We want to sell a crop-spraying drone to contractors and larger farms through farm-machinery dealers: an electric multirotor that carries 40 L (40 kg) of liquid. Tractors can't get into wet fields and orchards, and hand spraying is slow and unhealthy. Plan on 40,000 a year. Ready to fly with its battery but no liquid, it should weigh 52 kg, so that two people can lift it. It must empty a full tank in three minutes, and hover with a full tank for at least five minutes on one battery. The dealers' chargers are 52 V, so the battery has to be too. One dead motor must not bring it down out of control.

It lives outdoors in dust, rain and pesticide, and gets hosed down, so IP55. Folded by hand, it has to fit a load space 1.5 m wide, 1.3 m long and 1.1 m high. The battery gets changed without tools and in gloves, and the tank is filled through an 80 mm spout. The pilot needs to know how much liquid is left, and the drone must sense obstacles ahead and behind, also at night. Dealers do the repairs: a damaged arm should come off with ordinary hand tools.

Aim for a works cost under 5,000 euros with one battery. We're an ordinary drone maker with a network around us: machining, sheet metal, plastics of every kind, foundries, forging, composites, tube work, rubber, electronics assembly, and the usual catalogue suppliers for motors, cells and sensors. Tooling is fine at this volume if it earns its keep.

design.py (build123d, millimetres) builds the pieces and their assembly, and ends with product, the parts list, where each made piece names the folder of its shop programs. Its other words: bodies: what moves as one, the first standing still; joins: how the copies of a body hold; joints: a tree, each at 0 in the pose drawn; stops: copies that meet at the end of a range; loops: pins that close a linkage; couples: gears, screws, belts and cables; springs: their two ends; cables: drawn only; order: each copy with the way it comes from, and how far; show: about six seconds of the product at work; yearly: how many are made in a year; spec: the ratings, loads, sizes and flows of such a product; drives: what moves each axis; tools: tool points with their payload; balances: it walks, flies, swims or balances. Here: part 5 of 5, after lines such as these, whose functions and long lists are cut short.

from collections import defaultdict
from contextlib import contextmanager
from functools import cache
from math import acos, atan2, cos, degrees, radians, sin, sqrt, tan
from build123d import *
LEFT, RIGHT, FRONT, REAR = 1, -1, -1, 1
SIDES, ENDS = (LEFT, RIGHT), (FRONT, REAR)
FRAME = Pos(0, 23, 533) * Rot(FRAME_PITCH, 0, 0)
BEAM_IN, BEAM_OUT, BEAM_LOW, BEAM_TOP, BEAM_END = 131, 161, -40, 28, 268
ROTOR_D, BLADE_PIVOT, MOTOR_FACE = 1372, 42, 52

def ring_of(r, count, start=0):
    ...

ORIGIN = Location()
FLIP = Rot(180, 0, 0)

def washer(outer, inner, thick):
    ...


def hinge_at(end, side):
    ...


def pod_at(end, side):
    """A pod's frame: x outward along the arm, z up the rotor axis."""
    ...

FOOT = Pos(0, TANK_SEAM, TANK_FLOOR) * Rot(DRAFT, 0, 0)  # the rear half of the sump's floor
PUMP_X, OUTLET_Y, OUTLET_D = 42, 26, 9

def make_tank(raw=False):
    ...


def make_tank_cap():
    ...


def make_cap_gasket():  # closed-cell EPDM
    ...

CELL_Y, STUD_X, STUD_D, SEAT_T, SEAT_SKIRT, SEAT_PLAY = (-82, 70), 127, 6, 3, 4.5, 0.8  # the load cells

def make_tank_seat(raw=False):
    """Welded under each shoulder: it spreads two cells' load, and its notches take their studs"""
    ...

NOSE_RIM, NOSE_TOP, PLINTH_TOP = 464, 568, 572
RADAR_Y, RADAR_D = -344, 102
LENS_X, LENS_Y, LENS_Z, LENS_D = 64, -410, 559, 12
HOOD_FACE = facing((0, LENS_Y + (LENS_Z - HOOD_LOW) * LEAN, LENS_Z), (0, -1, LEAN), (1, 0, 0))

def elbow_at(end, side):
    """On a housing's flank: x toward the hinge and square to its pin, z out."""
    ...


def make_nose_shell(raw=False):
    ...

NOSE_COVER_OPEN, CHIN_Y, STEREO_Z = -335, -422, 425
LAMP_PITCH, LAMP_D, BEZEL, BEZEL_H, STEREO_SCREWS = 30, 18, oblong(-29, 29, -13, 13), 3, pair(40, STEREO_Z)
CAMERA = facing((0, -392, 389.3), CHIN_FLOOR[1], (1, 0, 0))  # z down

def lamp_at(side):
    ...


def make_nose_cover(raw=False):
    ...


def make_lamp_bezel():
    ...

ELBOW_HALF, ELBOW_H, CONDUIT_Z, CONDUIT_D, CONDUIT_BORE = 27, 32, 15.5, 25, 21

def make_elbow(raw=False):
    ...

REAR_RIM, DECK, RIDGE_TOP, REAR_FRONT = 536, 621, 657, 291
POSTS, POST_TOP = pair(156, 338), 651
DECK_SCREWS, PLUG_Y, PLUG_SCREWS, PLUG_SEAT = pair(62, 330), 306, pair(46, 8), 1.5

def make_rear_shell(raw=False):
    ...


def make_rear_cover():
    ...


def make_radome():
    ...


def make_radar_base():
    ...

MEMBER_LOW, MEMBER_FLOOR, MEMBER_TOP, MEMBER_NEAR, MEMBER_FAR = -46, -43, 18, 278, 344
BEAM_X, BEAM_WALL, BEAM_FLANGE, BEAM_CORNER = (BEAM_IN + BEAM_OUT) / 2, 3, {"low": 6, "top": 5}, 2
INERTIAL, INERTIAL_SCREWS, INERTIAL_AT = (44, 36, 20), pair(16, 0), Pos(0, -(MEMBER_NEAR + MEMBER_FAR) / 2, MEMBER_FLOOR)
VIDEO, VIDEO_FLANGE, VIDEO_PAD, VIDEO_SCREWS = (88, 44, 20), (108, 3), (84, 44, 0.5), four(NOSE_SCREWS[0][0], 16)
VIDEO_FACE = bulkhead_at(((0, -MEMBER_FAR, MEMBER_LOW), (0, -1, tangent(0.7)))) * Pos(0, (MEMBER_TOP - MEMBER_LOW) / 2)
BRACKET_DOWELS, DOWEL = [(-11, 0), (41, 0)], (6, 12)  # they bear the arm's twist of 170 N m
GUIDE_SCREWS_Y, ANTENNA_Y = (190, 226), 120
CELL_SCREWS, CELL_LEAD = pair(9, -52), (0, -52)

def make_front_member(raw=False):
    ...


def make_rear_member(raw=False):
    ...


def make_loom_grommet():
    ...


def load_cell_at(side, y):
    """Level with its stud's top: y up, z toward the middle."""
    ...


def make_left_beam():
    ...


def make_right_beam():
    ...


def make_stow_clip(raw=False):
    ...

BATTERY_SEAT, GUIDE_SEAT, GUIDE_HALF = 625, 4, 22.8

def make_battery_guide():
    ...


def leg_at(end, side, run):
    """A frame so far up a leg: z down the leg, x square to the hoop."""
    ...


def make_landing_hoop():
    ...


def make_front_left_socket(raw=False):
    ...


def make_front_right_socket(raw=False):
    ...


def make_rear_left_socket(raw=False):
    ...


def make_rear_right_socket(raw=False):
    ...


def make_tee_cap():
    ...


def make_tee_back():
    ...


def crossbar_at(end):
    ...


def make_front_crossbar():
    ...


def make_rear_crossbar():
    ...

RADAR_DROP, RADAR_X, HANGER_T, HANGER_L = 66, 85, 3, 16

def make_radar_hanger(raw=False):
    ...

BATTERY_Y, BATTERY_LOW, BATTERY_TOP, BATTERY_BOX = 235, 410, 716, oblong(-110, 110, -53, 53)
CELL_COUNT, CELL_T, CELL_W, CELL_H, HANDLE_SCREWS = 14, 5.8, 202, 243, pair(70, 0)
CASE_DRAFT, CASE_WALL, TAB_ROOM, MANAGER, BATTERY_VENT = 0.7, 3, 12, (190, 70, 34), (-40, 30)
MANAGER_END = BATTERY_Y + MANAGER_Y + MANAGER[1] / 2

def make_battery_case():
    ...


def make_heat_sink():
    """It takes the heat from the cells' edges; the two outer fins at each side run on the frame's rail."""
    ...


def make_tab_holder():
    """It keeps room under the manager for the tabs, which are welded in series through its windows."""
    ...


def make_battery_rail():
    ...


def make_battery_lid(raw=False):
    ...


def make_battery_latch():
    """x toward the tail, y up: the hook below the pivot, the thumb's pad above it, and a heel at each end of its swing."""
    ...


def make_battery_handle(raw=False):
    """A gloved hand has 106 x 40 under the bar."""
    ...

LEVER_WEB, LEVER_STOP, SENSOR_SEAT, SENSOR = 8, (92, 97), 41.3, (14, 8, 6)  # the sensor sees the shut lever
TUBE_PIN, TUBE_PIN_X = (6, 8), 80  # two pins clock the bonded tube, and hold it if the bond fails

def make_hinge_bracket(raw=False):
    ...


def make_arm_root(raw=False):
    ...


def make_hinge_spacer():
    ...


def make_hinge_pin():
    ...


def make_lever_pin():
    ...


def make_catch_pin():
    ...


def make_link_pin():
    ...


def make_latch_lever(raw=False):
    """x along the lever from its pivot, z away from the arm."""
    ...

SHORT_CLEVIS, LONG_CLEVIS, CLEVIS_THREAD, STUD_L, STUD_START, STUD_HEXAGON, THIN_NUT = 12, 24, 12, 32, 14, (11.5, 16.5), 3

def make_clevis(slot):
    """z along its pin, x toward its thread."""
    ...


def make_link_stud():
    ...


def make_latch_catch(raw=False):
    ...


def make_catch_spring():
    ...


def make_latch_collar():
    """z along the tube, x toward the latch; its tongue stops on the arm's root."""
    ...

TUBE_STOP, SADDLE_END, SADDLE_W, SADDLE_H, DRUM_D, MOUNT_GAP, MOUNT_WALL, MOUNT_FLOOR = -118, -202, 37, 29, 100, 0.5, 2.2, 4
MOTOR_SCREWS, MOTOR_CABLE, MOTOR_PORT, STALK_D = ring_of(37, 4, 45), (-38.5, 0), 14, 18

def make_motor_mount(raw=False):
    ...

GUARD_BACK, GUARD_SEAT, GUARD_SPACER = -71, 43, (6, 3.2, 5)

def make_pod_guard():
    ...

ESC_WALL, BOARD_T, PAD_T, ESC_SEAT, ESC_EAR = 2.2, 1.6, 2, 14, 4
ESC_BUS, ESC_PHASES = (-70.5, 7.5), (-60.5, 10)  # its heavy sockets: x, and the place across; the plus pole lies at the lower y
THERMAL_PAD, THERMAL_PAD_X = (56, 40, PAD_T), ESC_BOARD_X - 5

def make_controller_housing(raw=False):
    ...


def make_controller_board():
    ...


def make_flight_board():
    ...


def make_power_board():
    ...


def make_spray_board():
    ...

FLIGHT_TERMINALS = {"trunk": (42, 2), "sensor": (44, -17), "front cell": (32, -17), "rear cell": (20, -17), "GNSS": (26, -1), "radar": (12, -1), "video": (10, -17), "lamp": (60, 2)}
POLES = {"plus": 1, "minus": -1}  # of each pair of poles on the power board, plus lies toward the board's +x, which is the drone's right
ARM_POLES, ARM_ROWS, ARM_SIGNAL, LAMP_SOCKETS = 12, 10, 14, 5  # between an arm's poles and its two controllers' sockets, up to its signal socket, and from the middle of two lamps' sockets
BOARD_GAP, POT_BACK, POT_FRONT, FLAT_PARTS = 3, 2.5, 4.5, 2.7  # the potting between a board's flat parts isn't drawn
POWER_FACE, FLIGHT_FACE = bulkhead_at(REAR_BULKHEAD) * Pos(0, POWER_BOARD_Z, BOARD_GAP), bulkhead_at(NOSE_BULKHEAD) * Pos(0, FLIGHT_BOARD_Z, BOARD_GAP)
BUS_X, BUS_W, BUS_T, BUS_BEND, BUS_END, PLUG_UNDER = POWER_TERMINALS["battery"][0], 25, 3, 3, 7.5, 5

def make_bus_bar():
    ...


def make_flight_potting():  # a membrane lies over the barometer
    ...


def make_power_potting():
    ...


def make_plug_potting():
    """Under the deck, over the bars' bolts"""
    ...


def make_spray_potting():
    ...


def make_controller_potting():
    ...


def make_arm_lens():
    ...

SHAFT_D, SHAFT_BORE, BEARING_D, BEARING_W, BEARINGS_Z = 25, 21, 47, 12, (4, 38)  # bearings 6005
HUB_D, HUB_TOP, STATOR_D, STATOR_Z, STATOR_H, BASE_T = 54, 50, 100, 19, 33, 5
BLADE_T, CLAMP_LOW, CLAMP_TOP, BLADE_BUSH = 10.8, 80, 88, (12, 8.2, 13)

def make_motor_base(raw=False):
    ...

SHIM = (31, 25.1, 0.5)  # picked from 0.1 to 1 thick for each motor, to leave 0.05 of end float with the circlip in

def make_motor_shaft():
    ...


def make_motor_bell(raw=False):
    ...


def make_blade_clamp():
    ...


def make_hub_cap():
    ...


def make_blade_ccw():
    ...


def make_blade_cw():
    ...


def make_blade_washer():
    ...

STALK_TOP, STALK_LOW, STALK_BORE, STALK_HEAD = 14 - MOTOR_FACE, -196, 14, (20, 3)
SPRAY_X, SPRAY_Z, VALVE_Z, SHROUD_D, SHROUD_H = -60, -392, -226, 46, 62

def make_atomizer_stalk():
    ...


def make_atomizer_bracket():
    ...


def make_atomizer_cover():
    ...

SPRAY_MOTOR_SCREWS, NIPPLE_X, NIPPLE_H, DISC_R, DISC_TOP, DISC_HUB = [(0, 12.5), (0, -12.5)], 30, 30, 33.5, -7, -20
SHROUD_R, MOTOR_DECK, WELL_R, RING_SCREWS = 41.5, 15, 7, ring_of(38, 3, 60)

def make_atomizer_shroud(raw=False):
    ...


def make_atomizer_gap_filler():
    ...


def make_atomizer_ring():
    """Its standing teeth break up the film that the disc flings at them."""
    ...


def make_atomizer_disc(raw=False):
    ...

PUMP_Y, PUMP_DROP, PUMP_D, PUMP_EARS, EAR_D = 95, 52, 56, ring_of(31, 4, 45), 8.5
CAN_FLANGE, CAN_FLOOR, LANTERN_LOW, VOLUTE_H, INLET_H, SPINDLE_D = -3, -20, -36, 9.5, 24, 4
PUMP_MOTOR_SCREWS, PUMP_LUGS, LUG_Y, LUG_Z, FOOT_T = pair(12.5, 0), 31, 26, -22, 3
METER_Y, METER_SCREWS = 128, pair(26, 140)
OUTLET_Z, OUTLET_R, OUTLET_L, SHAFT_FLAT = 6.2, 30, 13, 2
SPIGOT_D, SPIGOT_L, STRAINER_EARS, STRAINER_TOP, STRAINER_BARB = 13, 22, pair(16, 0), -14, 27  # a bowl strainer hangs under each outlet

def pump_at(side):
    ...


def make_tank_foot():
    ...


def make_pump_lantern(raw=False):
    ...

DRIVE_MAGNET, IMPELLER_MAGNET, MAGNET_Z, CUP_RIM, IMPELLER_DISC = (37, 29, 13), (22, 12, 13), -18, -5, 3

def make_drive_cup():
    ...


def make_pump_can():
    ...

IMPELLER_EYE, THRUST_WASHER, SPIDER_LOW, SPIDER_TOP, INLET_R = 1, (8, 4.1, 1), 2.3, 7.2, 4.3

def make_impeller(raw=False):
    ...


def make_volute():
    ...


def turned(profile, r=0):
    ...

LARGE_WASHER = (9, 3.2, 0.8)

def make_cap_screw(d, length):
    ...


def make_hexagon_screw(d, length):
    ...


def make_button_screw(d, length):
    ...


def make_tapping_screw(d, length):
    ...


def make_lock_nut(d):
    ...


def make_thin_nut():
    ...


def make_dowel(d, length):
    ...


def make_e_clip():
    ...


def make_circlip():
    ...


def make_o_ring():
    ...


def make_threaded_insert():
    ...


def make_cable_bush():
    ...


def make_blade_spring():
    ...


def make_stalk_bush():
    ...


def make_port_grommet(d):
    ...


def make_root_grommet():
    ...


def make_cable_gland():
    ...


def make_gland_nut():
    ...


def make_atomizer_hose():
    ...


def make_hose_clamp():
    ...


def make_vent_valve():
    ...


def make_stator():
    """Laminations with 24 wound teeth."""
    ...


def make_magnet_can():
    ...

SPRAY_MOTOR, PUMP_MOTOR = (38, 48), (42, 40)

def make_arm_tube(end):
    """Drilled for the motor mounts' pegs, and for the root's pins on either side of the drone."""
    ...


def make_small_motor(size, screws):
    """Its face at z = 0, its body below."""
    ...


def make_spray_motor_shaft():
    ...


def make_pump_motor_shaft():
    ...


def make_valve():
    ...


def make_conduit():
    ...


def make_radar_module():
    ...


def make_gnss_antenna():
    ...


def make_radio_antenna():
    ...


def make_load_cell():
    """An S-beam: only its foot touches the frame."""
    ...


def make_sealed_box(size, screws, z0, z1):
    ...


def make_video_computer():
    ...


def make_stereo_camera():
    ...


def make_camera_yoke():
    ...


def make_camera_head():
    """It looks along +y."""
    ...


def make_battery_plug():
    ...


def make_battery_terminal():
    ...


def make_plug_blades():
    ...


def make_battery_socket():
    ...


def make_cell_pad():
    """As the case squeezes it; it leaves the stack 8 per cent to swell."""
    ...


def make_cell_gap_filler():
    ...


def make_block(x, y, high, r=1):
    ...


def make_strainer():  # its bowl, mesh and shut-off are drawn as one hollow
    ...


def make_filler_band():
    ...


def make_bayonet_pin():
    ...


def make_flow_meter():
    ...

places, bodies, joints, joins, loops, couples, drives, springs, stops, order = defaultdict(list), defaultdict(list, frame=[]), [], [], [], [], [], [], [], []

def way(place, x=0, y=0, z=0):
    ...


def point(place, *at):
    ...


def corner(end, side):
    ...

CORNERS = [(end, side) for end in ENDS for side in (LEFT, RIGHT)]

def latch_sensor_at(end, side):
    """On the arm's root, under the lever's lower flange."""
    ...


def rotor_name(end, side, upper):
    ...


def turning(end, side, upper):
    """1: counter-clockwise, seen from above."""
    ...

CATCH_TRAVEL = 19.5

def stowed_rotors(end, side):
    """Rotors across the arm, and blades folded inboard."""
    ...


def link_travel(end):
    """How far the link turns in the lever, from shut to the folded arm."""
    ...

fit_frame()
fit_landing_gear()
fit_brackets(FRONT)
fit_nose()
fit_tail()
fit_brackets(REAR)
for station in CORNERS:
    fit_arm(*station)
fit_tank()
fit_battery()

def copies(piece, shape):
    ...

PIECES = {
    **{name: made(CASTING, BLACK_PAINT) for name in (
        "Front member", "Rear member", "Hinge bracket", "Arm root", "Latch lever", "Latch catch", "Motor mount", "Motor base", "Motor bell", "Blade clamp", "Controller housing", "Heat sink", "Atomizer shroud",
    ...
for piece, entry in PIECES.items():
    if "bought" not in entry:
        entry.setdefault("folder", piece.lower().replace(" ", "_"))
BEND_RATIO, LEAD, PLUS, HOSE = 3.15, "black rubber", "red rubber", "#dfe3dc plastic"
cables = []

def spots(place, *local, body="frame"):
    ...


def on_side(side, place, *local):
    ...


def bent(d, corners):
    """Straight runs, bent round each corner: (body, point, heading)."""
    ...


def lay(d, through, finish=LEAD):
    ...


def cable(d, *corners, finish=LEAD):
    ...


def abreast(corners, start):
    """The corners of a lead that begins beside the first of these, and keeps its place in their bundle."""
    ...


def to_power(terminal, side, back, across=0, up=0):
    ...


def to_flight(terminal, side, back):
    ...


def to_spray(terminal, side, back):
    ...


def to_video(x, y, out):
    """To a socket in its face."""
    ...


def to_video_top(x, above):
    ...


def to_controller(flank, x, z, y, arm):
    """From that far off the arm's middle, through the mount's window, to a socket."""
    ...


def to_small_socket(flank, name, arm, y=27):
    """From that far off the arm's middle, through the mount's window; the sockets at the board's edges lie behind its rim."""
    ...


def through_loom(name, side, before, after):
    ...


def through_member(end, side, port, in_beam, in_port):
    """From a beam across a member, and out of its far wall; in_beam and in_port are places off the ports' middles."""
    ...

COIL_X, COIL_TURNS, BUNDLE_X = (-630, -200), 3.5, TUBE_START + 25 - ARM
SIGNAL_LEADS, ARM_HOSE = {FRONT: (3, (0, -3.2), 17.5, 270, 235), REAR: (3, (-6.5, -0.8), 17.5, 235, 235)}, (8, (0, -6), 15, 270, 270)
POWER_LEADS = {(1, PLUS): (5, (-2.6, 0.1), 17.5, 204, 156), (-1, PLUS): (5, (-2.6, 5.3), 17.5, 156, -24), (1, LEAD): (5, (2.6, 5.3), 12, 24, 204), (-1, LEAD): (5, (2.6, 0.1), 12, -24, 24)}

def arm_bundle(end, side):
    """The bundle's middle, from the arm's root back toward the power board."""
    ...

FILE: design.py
def along_arm(end, side, lead, before, after, finish=LEAD, joins_at=None):
    """A lead that joins the bundle (at that corner, counted from the root), crosses the fold, and is coiled down the tube."""
    (d, (y, z), r, first, last), arm, pod = lead, corner(end, side) + " arm", pod_at(end, side)
    beside = abreast(arm_bundle(end, side), (pod * Pos(BUNDLE_X, y, z)).position)[:joins_at]
    length, turn, steps, coil = COIL_X[1] - COIL_X[0], 360 * COIL_TURNS + last - first, int(4 * COIL_TURNS), []
    for k in range(steps + 1):
        place = pod * Pos(COIL_X[0] + length * k / steps, 0) * Rot(first + turn * k / steps, 0, 0) * Pos(0, r)
        coil.append((arm, place.position, way(place, x=length, z=r * radians(turn) * (k < steps))))
    lay(d, bent(d, before + beside[::-1]) + coil[:-1] + bent(d, [coil[-1][:2], *after]), finish)

def wire_arm(end, side):
    arm, pod, at, terminal = corner(end, side) + " arm", pod_at(end, side), hinge_at(end, side), "front arm" if end == FRONT else "rear arm"
    flanks = {1: pod, -1: pod * FLIP}
    for (flank, pole), lead in POWER_LEADS.items():
        sign, row = POLES["plus" if pole == PLUS else "minus"], 1 if lead[1][1] > 2.7 else -1
        socket = to_power(terminal, side, 24 if end == FRONT else 40, sign * ARM_POLES / 2, row * ARM_ROWS / 2)[::-1]
        along_arm(end, side, lead, socket, to_controller(flanks[flank], ESC_BUS[0], -sign * ESC_BUS[1], lead[2], arm), pole)
    signal = spots(pod, (-100, 11, 16), body=arm) + to_small_socket(pod, "signal", arm)
    along_arm(end, side, SIGNAL_LEADS[end], to_power(terminal, side, 30, up=ARM_SIGNAL)[::-1], signal)
    cable(3, *to_small_socket(pod, "link", arm, 0)[::-1], *to_small_socket(flanks[-1], "signal", arm, 0))
    for half in flanks.values():
        for z, (x, y), reach in zip((1, 0, -1), ring_of(2.9, 3, 150), (20, 20, 26)):
            x += MOTOR_CABLE[0]
            cable(5, *to_controller(half, ESC_PHASES[0], z * ESC_PHASES[1], reach, arm)[::-1], *spots(half, (x, y, 6 + 8 * z), (x, y, MOTOR_FACE + STATOR_Z - 4), body=arm))
    low = -13 if way(at, z=1).Z > 0 else 13  # the sensor's lead has its slack as a bight between the root's cheeks
    bight = spots(latch_sensor_at(end, side), (-7, 0, 3), body=arm) + spots(at, (40, 45, low), (36, -12, low), (20, -12, low), body=arm) + spots(at, (24, 26, low))
    elbow = elbow_at(end, side)
    conduit = spots(elbow, (ELBOW_HALF + 36, 0, CONDUIT_Z + 8), (-4, 0, CONDUIT_Z + 8), (-16, 0, -8))
    cable(2, *bight, *conduit, *(on_side(side, ORIGIN, (104, 412, 572)) + to_power("sensor", side, 12) if end == REAR else to_flight("sensor", side, 12)))


def wire_atomizer(side):
    arm, pod = corner(REAR, side) + " arm", pod_at(REAR, side)
    supply = on_side(side, FOOT, (20, METER_Y + 30, 16), (20, METER_Y + 70, 16)) + on_side(side, ORIGIN, (66, 304, 396)) + through_loom("hose", side, 26, 29)
    down = spots(pod, (-110, -12, 16), (-30, -14, 16), (2.5, 0, 12), (2.5, 0, STALK_LOW), (0, 0, VALVE_Z + 12), body=arm)
    along_arm(REAR, side, ARM_HOSE, supply, down, HOSE, 4)
    motor = spots(pod, (-50, 18, -18), (-3.6, 2.2, -14), (-3.6, 2.2, -202), (-20, 0, -218), (-52, 0, -296), (SPRAY_X + 6, 0, SPRAY_Z + MOTOR_DECK + SPRAY_MOTOR[1]), body=arm)
    cable(4, *to_small_socket(pod, "atomizer", arm, 24)[::-1], *motor)
    valve = spots(pod, (-52, 25, -22), (-3.6, -2.4, -22), (-3.6, -2.4, -202), (-4, -6, VALVE_Z + 6), body=arm)
    cable(3, *to_small_socket(pod, "valve", arm, 29)[::-1], *valve)


def wire_tank(side):
    cable(17, *on_side(side, FOOT, (PUMP_X, OUTLET_Y + STRAINER_BARB, -PUMP_DROP), (PUMP_X, PUMP_Y - INLET_H, -PUMP_DROP)), finish=HOSE)
    nipple = (PUMP_Y - OUTLET_Z, -PUMP_DROP)
    cable(12, *on_side(side, FOOT, (PUMP_X + OUTLET_R + OUTLET_L, *nipple), (124, *nipple), (124, METER_Y - 6, 16), (48, METER_Y - 6, 16)), finish=HOSE)
    back = PUMP_Y - LANTERN_LOW + PUMP_MOTOR[1]
    cable(5, *on_side(side, FOOT, (PUMP_X, back, -PUMP_DROP), (PUMP_X, back + 25, -PUMP_DROP)), *on_side(side, ORIGIN, (36, 216, 258), (56, 304, 394)), *through_loom("pump", side, 24, 16), *to_spray("pump", side, 21))


def to_nose(side, in_beam, in_port):
    return through_member(FRONT, side, "signal", in_beam, in_port)


def wire_side(side):
    for k in (1, -1):  # in the battery
        leads = spots(Pos(side * (BUS_X + 5.5 * k), 0), (0, MANAGER_END, 688), (0, PLUG_Y, 688), (0, PLUG_Y, BATTERY_SEAT + 30), body="battery")
        cable(10, *leads, finish=PLUS if -side == POLES["plus"] else LEAD)
    cable(4 if side == LEFT else 4.5, *to_power("trunk", side, 20)[::-1], *through_member(REAR, side, "signal", (2.5, 7), (0, 2))[::-1], *to_nose(side, (2.5, 7), (0.5, 4.5)), *to_flight("trunk", side, 30))
    post = (POSTS[0][0], POSTS[0][1] + 11)
    cable(3, *on_side(side, ORIGIN, (*post, POST_TOP), (*post, 632)), *through_member(REAR, side, "signal", (-3, 7), (0, 0))[:1], *to_nose(side, (-3, 7), (-3, 2)), *to_flight("GNSS", side, 36))
    whip = on_side(side, FRAME, (BEAM_X, ANTENNA_Y, BEAM_LOW + 6), (BEAM_X, ANTENNA_Y, -24), (BEAM_X + 6, 80, -24), (BEAM_X + 6.5, 20, -2))
    cable(3, *whip, *to_nose(side, (7.5, 3), (3.5, 2)), *on_side(side, FRAME * VIDEO_FACE, (72, 44, 20)), *to_video_top(side * 37, 22))
    for y, terminal, in_beam, in_port in zip(CELL_Y, ("front cell", "rear cell"), ((-8.5, -1), (-7.5, 3)), ((-3, -3), (-4.5, -0.5))):
        lead = spots(load_cell_at(side, y), (*CELL_LEAD, 0), (*CELL_LEAD, -6)) + on_side(side, FRAME, (BEAM_X - 10.5, y - 90, in_beam[1] + 1))
        cable(2.5, *lead, *to_nose(side, in_beam, in_port), *to_flight(terminal, side, 22))
    cable(2.5, *on_side(side, HOOD_FACE, (LENS_X, 0, -16), (LENS_X, 0, -25), (LENS_X, -22, -25)), *to_video_top(side * 26, 30))
    x, y = FLIGHT_TERMINALS["lamp"]
    for k in (1, -1):
        cable(2, *spots(lamp_at(side), (k * LAMP_PITCH / 2, 0, -11), (k * LAMP_PITCH / 2, 0, -19)), *on_side(side, FLIGHT_FACE, (x, y + LAMP_SOCKETS * k, 14), (x, y + LAMP_SOCKETS * k, BOARD_T)))


def wire_body():
    data = spots(ORIGIN, (0, PLUG_Y, DECK - PLUG_UNDER), (0, PLUG_Y, 592), (-38, 326, 596), (-38, 344, 614.5), (-38, 380, 614.5))
    cable(3, *data, *to_power("data", RIGHT, 24))
    cable(6, *spots(Pos(0, RADAR_Y), (0, 0, PLINTH_TOP + 13), (0, 0, 500)), *to_flight("radar", LEFT, 30))
    cable(4, *spots(FRAME * INERTIAL_AT, (-12, 0, INERTIAL[2]), (-12, 0, MEMBER_TOP - MEMBER_FLOOR + 12)), *to_flight("radar", RIGHT, 60))
    cable(4, *to_flight("video", RIGHT, 24)[::-1], *to_video(-35, 10, 22))
    cable(4, *spots(ORIGIN, (0, CHIN_Y, STEREO_Z), (0, CHIN_Y + 24, STEREO_Z)), *to_video(35, -10, 22))
    cable(4, *spots(CAMERA, (0, 0, 0), (0, 0, -22)), *to_video(-35, -10, 22))
    cable(4, *to_power("spray", RIGHT, 22)[::-1], *spots(ORIGIN, (-14, 406, 516)), *to_spray("supply", RIGHT, 16))
    cable(4, *spots(FOOT, (0, METER_Y + 18, 16), (0, METER_Y + 66, 16)), *spots(ORIGIN, (46, 304, 394)), *through_loom("meter", LEFT, 24, 14), *to_spray("supply", LEFT, 21))
    radar, leg = crossbar_at(REAR).position + Vector(RADAR_X, 0, -RADAR_DROP), [leg_at(REAR, LEFT, run).position + Vector(-24, 12, 0) for run in (190, 340)]
    cable(5, *spots(Pos(radar), (-13, 0, 0), (40, 0, 0), (62, 6, -26), (88, 18, -12), (84, 26, 60)), *(("frame", at) for at in leg), *through_loom("radar", LEFT, 20, 36), *to_power("radar", LEFT, 16))
    cable(3, *spots(ORIGIN, (0, MANAGER_END, 676), (0, PLUG_Y, 676), (0, PLUG_Y, BATTERY_SEAT + 30), body="battery"))
    cable(3, *spots(Pos(0, BATTERY_Y), (0, 72, BATTERY_TOP - 20), (0, 72, 684), (0, MANAGER_END - BATTERY_Y, 684), body="battery"))


for hand in SIDES:
    for station in ENDS:
        wire_arm(station, hand)
    wire_atomizer(hand)
    wire_tank(hand)
    wire_side(hand)
wire_body()

ROTORS = {rotor_name(end, side, upper): turning(end, side, upper) for end, side in CORNERS for upper in (True, False)}
ARMS = {corner(end, side): link_travel(end) for side in SIDES for end in ENDS}
STOWED_ROTORS = {joint: angle for station in CORNERS for joint, angle in stowed_rotors(*station).items()}
SPRAYING = ["left pump", "right pump", "spray left disc", "spray right disc"]

if __name__ == "__main__":
    assembly = Compound(children=[
        *copies("Rear member", make_rear_member()),  # Rear member
        *copies("Port grommet 22", make_port_grommet(22)),  # Port grommet 22
        *copies("Port grommet 25", make_port_grommet(25)),  # Port grommet 25
        *copies("Port grommet 16", make_port_grommet(16)),  # Port grommet 16
        *copies("Left beam", make_left_beam()),  # Left beam
        *copies("Load cell", make_load_cell()),  # Load cell
        *copies("Stow clip", make_stow_clip()),  # Stow clip
        *copies("Large washer", washer(*LARGE_WASHER)),  # Large washer
        *copies("Battery guide", make_battery_guide()),  # Battery guide
        *copies("Battery rail", make_battery_rail()),  # Battery rail
        *copies("Radio antenna", make_radio_antenna()),  # Radio antenna
        *copies("Right beam", make_right_beam()),  # Right beam
        *copies("Front member", make_front_member()),  # Front member
        *copies("Inertial unit", make_sealed_box(INERTIAL, INERTIAL_SCREWS, 0, 6)),  # Inertial unit
        *copies("Landing hoop", make_landing_hoop()),  # Landing hoop
        *copies("Rear crossbar", make_rear_crossbar()),  # Rear crossbar
        *copies("Radar hanger", make_radar_hanger()),  # Radar hanger
        *copies("Lock nut M4", make_lock_nut(4)),  # Lock nut M4
        *copies("Radar base", make_radar_base()),  # Radar base
        *copies("Cable gland", make_cable_gland()),  # Cable gland
        *copies("Gland nut", make_gland_nut()),  # Gland nut
        *copies("Radar module", make_radar_module()),  # Radar module
        *copies("Radome", make_radome()),  # Radome
        *copies("Tee back", make_tee_back()),  # Tee back
        *copies("Tee cap", make_tee_cap()),  # Tee cap
        *copies("Front crossbar", make_front_crossbar()),  # Front crossbar
        *copies("Front left socket", make_front_left_socket()),  # Front left socket
        *copies("Front right socket", make_front_right_socket()),  # Front right socket
        *copies("Rear left socket", make_rear_left_socket()),  # Rear left socket
        *copies("Rear right socket", make_rear_right_socket()),  # Rear right socket
        *copies("Bracket dowel", make_dowel(*DOWEL)),  # Bracket dowel
        *copies("Hinge bracket", make_hinge_bracket()),  # Hinge bracket
        *copies("Arm sensor", make_block(*SENSOR)),  # Arm sensor
        *copies("Nose shell", make_nose_shell()),  # Nose shell
        *copies("Binocular camera", turned([(0, -16), (LENS_D / 2, -16), (LENS_D / 2, 0), (8, 0), (8, 3), (5, 3), (4.5, 1), (0, 2)])),  # Binocular camera
        *copies("Video thermal pad", make_block(*VIDEO_PAD)),  # Video thermal pad
        *copies("Video computer", make_video_computer()),  # Video computer
        *copies("Cable elbow", make_elbow()),  # Cable elbow
        *copies("Conduit", make_conduit()),  # Conduit
        *copies("Threaded insert", make_threaded_insert()),  # Threaded insert
        *copies("Board spacer", washer(6, 3.2, BOARD_GAP)),  # Board spacer
        *copies("Flight board", make_flight_board()),  # Flight board
        *copies("Flight potting", make_flight_potting()),  # Flight potting
        *copies("Nose cover", make_nose_cover()),  # Nose cover
        *copies("Lamp bezel", make_lamp_bezel()),  # Lamp bezel
        *copies("Spot lamp", turned([(0, -14), (LAMP_D / 2, -14), (LAMP_D / 2, 0), (10, 0), (10, 1), (7.5, 1), (5, 2.2), (0, 2.8)])),  # Spot lamp
        *copies("Stereo camera", make_stereo_camera()),  # Stereo camera
        *copies("Camera yoke", make_camera_yoke()),  # Camera yoke
        *copies("Camera head", make_camera_head()),  # Camera head
        *copies("Loom grommet", make_loom_grommet()),  # Loom grommet
        *copies("Rear shell", make_rear_shell()),  # Rear shell
        *copies("GNSS antenna", make_gnss_antenna()),  # GNSS antenna
        *copies("Battery plug", make_battery_plug()),  # Battery plug
        *copies("Plug blades", make_plug_blades()),  # Plug blades
        *copies("Power board", make_power_board()),  # Power board
        *copies("Battery terminal", make_battery_terminal()),  # Battery terminal
        *copies("Bus bar", make_bus_bar()),  # Bus bar
        *copies("Plug potting", make_plug_potting()),  # Plug potting
        *copies("Power potting", make_power_potting()),  # Power potting
        *copies("Rear cover", make_rear_cover()),  # Rear cover
        *copies("Spray board", make_spray_board()),  # Spray board
        *copies("Spray potting", make_spray_potting()),  # Spray potting
        *copies("Arm root", make_arm_root()),  # Arm root
        *copies("Root grommet", make_root_grommet()),  # Root grommet
        *copies("Front arm tube", make_arm_tube(FRONT)),  # Front arm tube
        *copies("Arm tube", make_arm_tube(REAR)),  # Arm tube
        *copies("Tube pin", make_dowel(*TUBE_PIN)),  # Tube pin
        *copies("Latch collar", make_latch_collar()),  # Latch collar
        *copies("Motor mount", make_motor_mount()),  # Motor mount
        *copies("Motor base", make_motor_base()),  # Motor base
        *copies("Cable bush", make_cable_bush()),  # Cable bush
        *copies("Bearing outer ring", washer(BEARING_D, 32.4, BEARING_W)),  # Bearing outer ring
        *copies("Bearing inner ring", washer(32, SHAFT_D, BEARING_W)),  # Bearing inner ring
        *copies("Stator", make_stator()),  # Stator
        *copies("Rotor shim", washer(*SHIM)),  # Rotor shim
        *copies("Motor bell", make_motor_bell()),  # Motor bell
        *copies("Magnet can", make_magnet_can()),  # Magnet can
        *copies("Motor shaft", make_motor_shaft()),  # Motor shaft
        *copies("Shaft circlip", make_circlip()),  # Shaft circlip
        *copies("Washer M5", washer(10, 5.3, 2 * MOUNT_GAP)),  # Washer M5
        *copies("Controller housing", make_controller_housing()),  # Controller housing
        *copies("Thermal pad", make_block(*THERMAL_PAD)),  # Thermal pad
        *copies("Controller board", make_controller_board()),  # Controller board
        *copies("Red lens", make_arm_lens()),  # Red lens
        *copies("Controller potting", make_controller_potting()),  # Controller potting
        *copies("Pod guard", make_pod_guard()),  # Pod guard
        *copies("Guard spacer", washer(*GUARD_SPACER)),  # Guard spacer
        *copies("Blade bush", washer(*BLADE_BUSH)),  # Blade bush
        *copies("Blade washer", make_blade_washer()),  # Blade washer
        *copies("Blade CW", make_blade_cw()),  # Blade CW
        *copies("Blade spring", make_blade_spring()),  # Blade spring
        *copies("Blade clamp", make_blade_clamp()),  # Blade clamp
        *copies("Hub cap", make_hub_cap()),  # Hub cap
        *copies("Blade CCW", make_blade_ccw()),  # Blade CCW
        *copies("Hinge spacer", make_hinge_spacer()),  # Hinge spacer
        *copies("Hinge pin", make_hinge_pin()),  # Hinge pin
        *copies("Hinge washer", washer(18, 6.4, 1.6)),  # Hinge washer
        *copies("Short clevis", make_clevis(SHORT_CLEVIS)),  # Short clevis
        *copies("Link stud", make_link_stud()),  # Link stud
        *copies("Thin nut M6", make_thin_nut()),  # Thin nut M6
        *copies("Long clevis", make_clevis(LONG_CLEVIS)),  # Long clevis
        *copies("Link pin", make_link_pin()),  # Link pin
        *copies("E-clip", make_e_clip()),  # E-clip
        *copies("Latch catch", make_latch_catch()),  # Latch catch
        *copies("Catch spring", make_catch_spring()),  # Catch spring
        *copies("Latch lever", make_latch_lever()),  # Latch lever
        *copies("Lever pin", make_lever_pin()),  # Lever pin
        *copies("Catch pin", make_catch_pin()),  # Catch pin
        *copies("Atomizer stalk", make_atomizer_stalk()),  # Atomizer stalk
        *copies("Stalk bush", make_stalk_bush()),  # Stalk bush
        *copies("Green lens", make_arm_lens()),  # Green lens
        *copies("Atomizer cover", make_atomizer_cover()),  # Atomizer cover
        *copies("Spray valve", make_valve()),  # Spray valve
        *copies("Atomizer shroud", make_atomizer_shroud()),  # Atomizer shroud
        *copies("Atomizer motor", make_small_motor(SPRAY_MOTOR, SPRAY_MOTOR_SCREWS)),  # Atomizer motor
        *copies("Atomizer motor shaft", make_spray_motor_shaft()),  # Atomizer motor shaft
        *copies("Atomizer gap filler", make_atomizer_gap_filler()),  # Atomizer gap filler
        *copies("Atomizer hose", make_atomizer_hose()),  # Atomizer hose
        *copies("Hose clamp", make_hose_clamp()),  # Hose clamp
        *copies("Atomizer ring", make_atomizer_ring()),  # Atomizer ring
        *copies("Atomizer disc", make_atomizer_disc()),  # Atomizer disc
        *copies("Lock nut M5", make_lock_nut(5)),  # Lock nut M5
        *copies("Atomizer bracket", make_atomizer_bracket()),  # Atomizer bracket
        *copies("Tank foot", make_tank_foot()),  # Tank foot
        *copies("Flow meter", make_flow_meter()),  # Flow meter
        *copies("Pump lantern", make_pump_lantern()),  # Pump lantern
        *copies("Pump motor", make_small_motor(PUMP_MOTOR, PUMP_MOTOR_SCREWS)),  # Pump motor
        *copies("Pump motor shaft", make_pump_motor_shaft()),  # Pump motor shaft
        *copies("Drive cup", make_drive_cup()),  # Drive cup
        *copies("Drive magnet", washer(*DRIVE_MAGNET)),  # Drive magnet
        *copies("Pump can", make_pump_can()),  # Pump can
        *copies("Pump spindle", make_dowel(SPINDLE_D, 28)),  # Pump spindle
        *copies("Impeller", make_impeller()),  # Impeller
        *copies("Impeller magnet", washer(*IMPELLER_MAGNET)),  # Impeller magnet
        *copies("Thrust washer", washer(*THRUST_WASHER)),  # Thrust washer
        *copies("Pump O-ring", make_o_ring()),  # Pump O-ring
        *copies("Volute", make_volute()),  # Volute
        *copies("Tank", make_tank()),  # Tank
        *copies("Strainer", make_strainer()),  # Strainer
        *copies("Tank seat", make_tank_seat()),  # Tank seat
        *copies("Filler band", make_filler_band()),  # Filler band
        *copies("Bayonet pin", make_bayonet_pin()),  # Bayonet pin
        *copies("Tank cap", make_tank_cap()),  # Tank cap
        *copies("Cap gasket", make_cap_gasket()),  # Cap gasket
        *copies("Vent valve", make_vent_valve()),  # Vent valve
        *copies("Battery case", make_battery_case()),  # Battery case
        *copies("Heat sink", make_heat_sink()),  # Heat sink
        *copies("Pouch cell", make_block(CELL_W, CELL_T, CELL_H)),  # Pouch cell
        *copies("Cell gap filler", make_cell_gap_filler()),  # Cell gap filler
        *copies("Cell pad", make_cell_pad()),  # Cell pad
        *copies("Tab holder", make_tab_holder()),  # Tab holder
        *copies("Battery manager", make_block(*MANAGER, 4)),  # Battery manager
        *copies("Battery socket", make_battery_socket()),  # Battery socket
        *copies("Battery lid", make_battery_lid()),  # Battery lid
        *copies("Battery handle", make_battery_handle()),  # Battery handle
        *copies("Battery switch", turned([(0, -20), (8, -20), (8, 0), (9.5, 0), (9, 2), (0, 2.5)])),  # Battery switch
        *copies("Battery vent", turned([(0, -6), (6, -6), (6, 0), (8.5, 0), (8, 4, 1), (0, 4)])),  # Battery vent
        *copies("Battery latch", make_battery_latch()),  # Battery latch
        *copies("Button screw M3x3", make_button_screw(3, 3)),  # Button screw M3x3
        *copies("Button screw M4x10", make_button_screw(4, 10)),  # Button screw M4x10
        *copies("Button screw M6x12", make_button_screw(6, 12)),  # Button screw M6x12
        *copies("Button screw M8x30", make_button_screw(8, 30)),  # Button screw M8x30
        *copies("Hexagon screw M5x35", make_hexagon_screw(5, 35)),  # Hexagon screw M5x35
        *copies("Screw M3x10", make_cap_screw(3, 10)),  # Screw M3x10
        *copies("Screw M3x12", make_cap_screw(3, 12)),  # Screw M3x12
        *copies("Screw M3x20", make_cap_screw(3, 20)),  # Screw M3x20
        *copies("Screw M3x6", make_cap_screw(3, 6)),  # Screw M3x6
        *copies("Screw M3x8", make_cap_screw(3, 8)),  # Screw M3x8
        *copies("Screw M4x10", make_cap_screw(4, 10)),  # Screw M4x10
        *copies("Screw M4x20", make_cap_screw(4, 20)),  # Screw M4x20
        *copies("Screw M4x40", make_cap_screw(4, 40)),  # Screw M4x40
        *copies("Screw M4x8", make_cap_screw(4, 8)),  # Screw M4x8
        *copies("Screw M5x10", make_cap_screw(5, 10)),  # Screw M5x10
        *copies("Screw M5x12", make_cap_screw(5, 12)),  # Screw M5x12
        *copies("Screw M5x16", make_cap_screw(5, 16)),  # Screw M5x16
        *copies("Screw M5x20", make_cap_screw(5, 20)),  # Screw M5x20
        *copies("Screw M5x40", make_cap_screw(5, 40)),  # Screw M5x40
        *copies("Screw M6x16", make_cap_screw(6, 16)),  # Screw M6x16
        *copies("Tapping screw 2.9x13", make_tapping_screw(2.9, 13)),  # Tapping screw 2.9x13
        *copies("Tapping screw 2.9x16", make_tapping_screw(2.9, 16)),  # Tapping screw 2.9x16
        *copies("Tapping screw 2.9x6.5", make_tapping_screw(2.9, 6.5)),  # Tapping screw 2.9x6.5
        *copies("Tapping screw 2.9x9.5", make_tapping_screw(2.9, 9.5)),  # Tapping screw 2.9x9.5
        *copies("Tapping screw 3.5x13", make_tapping_screw(3.5, 13)),  # Tapping screw 3.5x13
        *copies("Tapping screw 3.5x16", make_tapping_screw(3.5, 16)),  # Tapping screw 3.5x16
        *copies("Tapping screw 3.5x9.5", make_tapping_screw(3.5, 9.5)),  # Tapping screw 3.5x9.5
    ])

product = {
    "name": "Coaxial spraying drone, 40 L",
    "yearly": 40000,
    "pieces": PIECES,
    "bodies": bodies,
    "joins": joins,
    "joints": joints,
    "stops": stops,
    "loops": loops,
    "couples": couples,
    "springs": springs,
    "drives": drives,
    "cables": cables,
    "order": order,
    "balances": True,
    "tools": [{"on": "Tank-1", "at": [0, -20, 520], "payload_kg": 40}],
    "show": [
        {"move": STOWED_ROTORS | {name + " catch": CATCH_TRAVEL for name in ARMS}, "seconds": 1},
        *({"move": {name + " link": angle}, "seconds": 0.5} for name, angle in ARMS.items()),
        *({"move": {name + " link": 0}, "seconds": 0.5} for name in reversed(ARMS)),
        {"move": dict.fromkeys(STOWED_ROTORS, 0) | {name + " catch": 0 for name in ARMS}, "seconds": 1},
        {"move": {rotor: hand * 1440 for rotor, hand in ROTORS.items()} | dict.fromkeys(SPRAYING, 2880) | {"camera": 60}, "seconds": 4, "steady": True}],
    "spec": {
        "grams": 52000,
        "volts": 52,
        "ip": 55,  # the boards are potted, and their sockets sealed
        "flows": [{"of": "water", "bar": 2.6, "in": point(pump_at(side), 0, 0, INLET_H - 1), "out": point(pump_at(side), side * (OUTLET_R + OUTLET_L - 1), 0, OUTLET_Z)} for side in SIDES]},
}
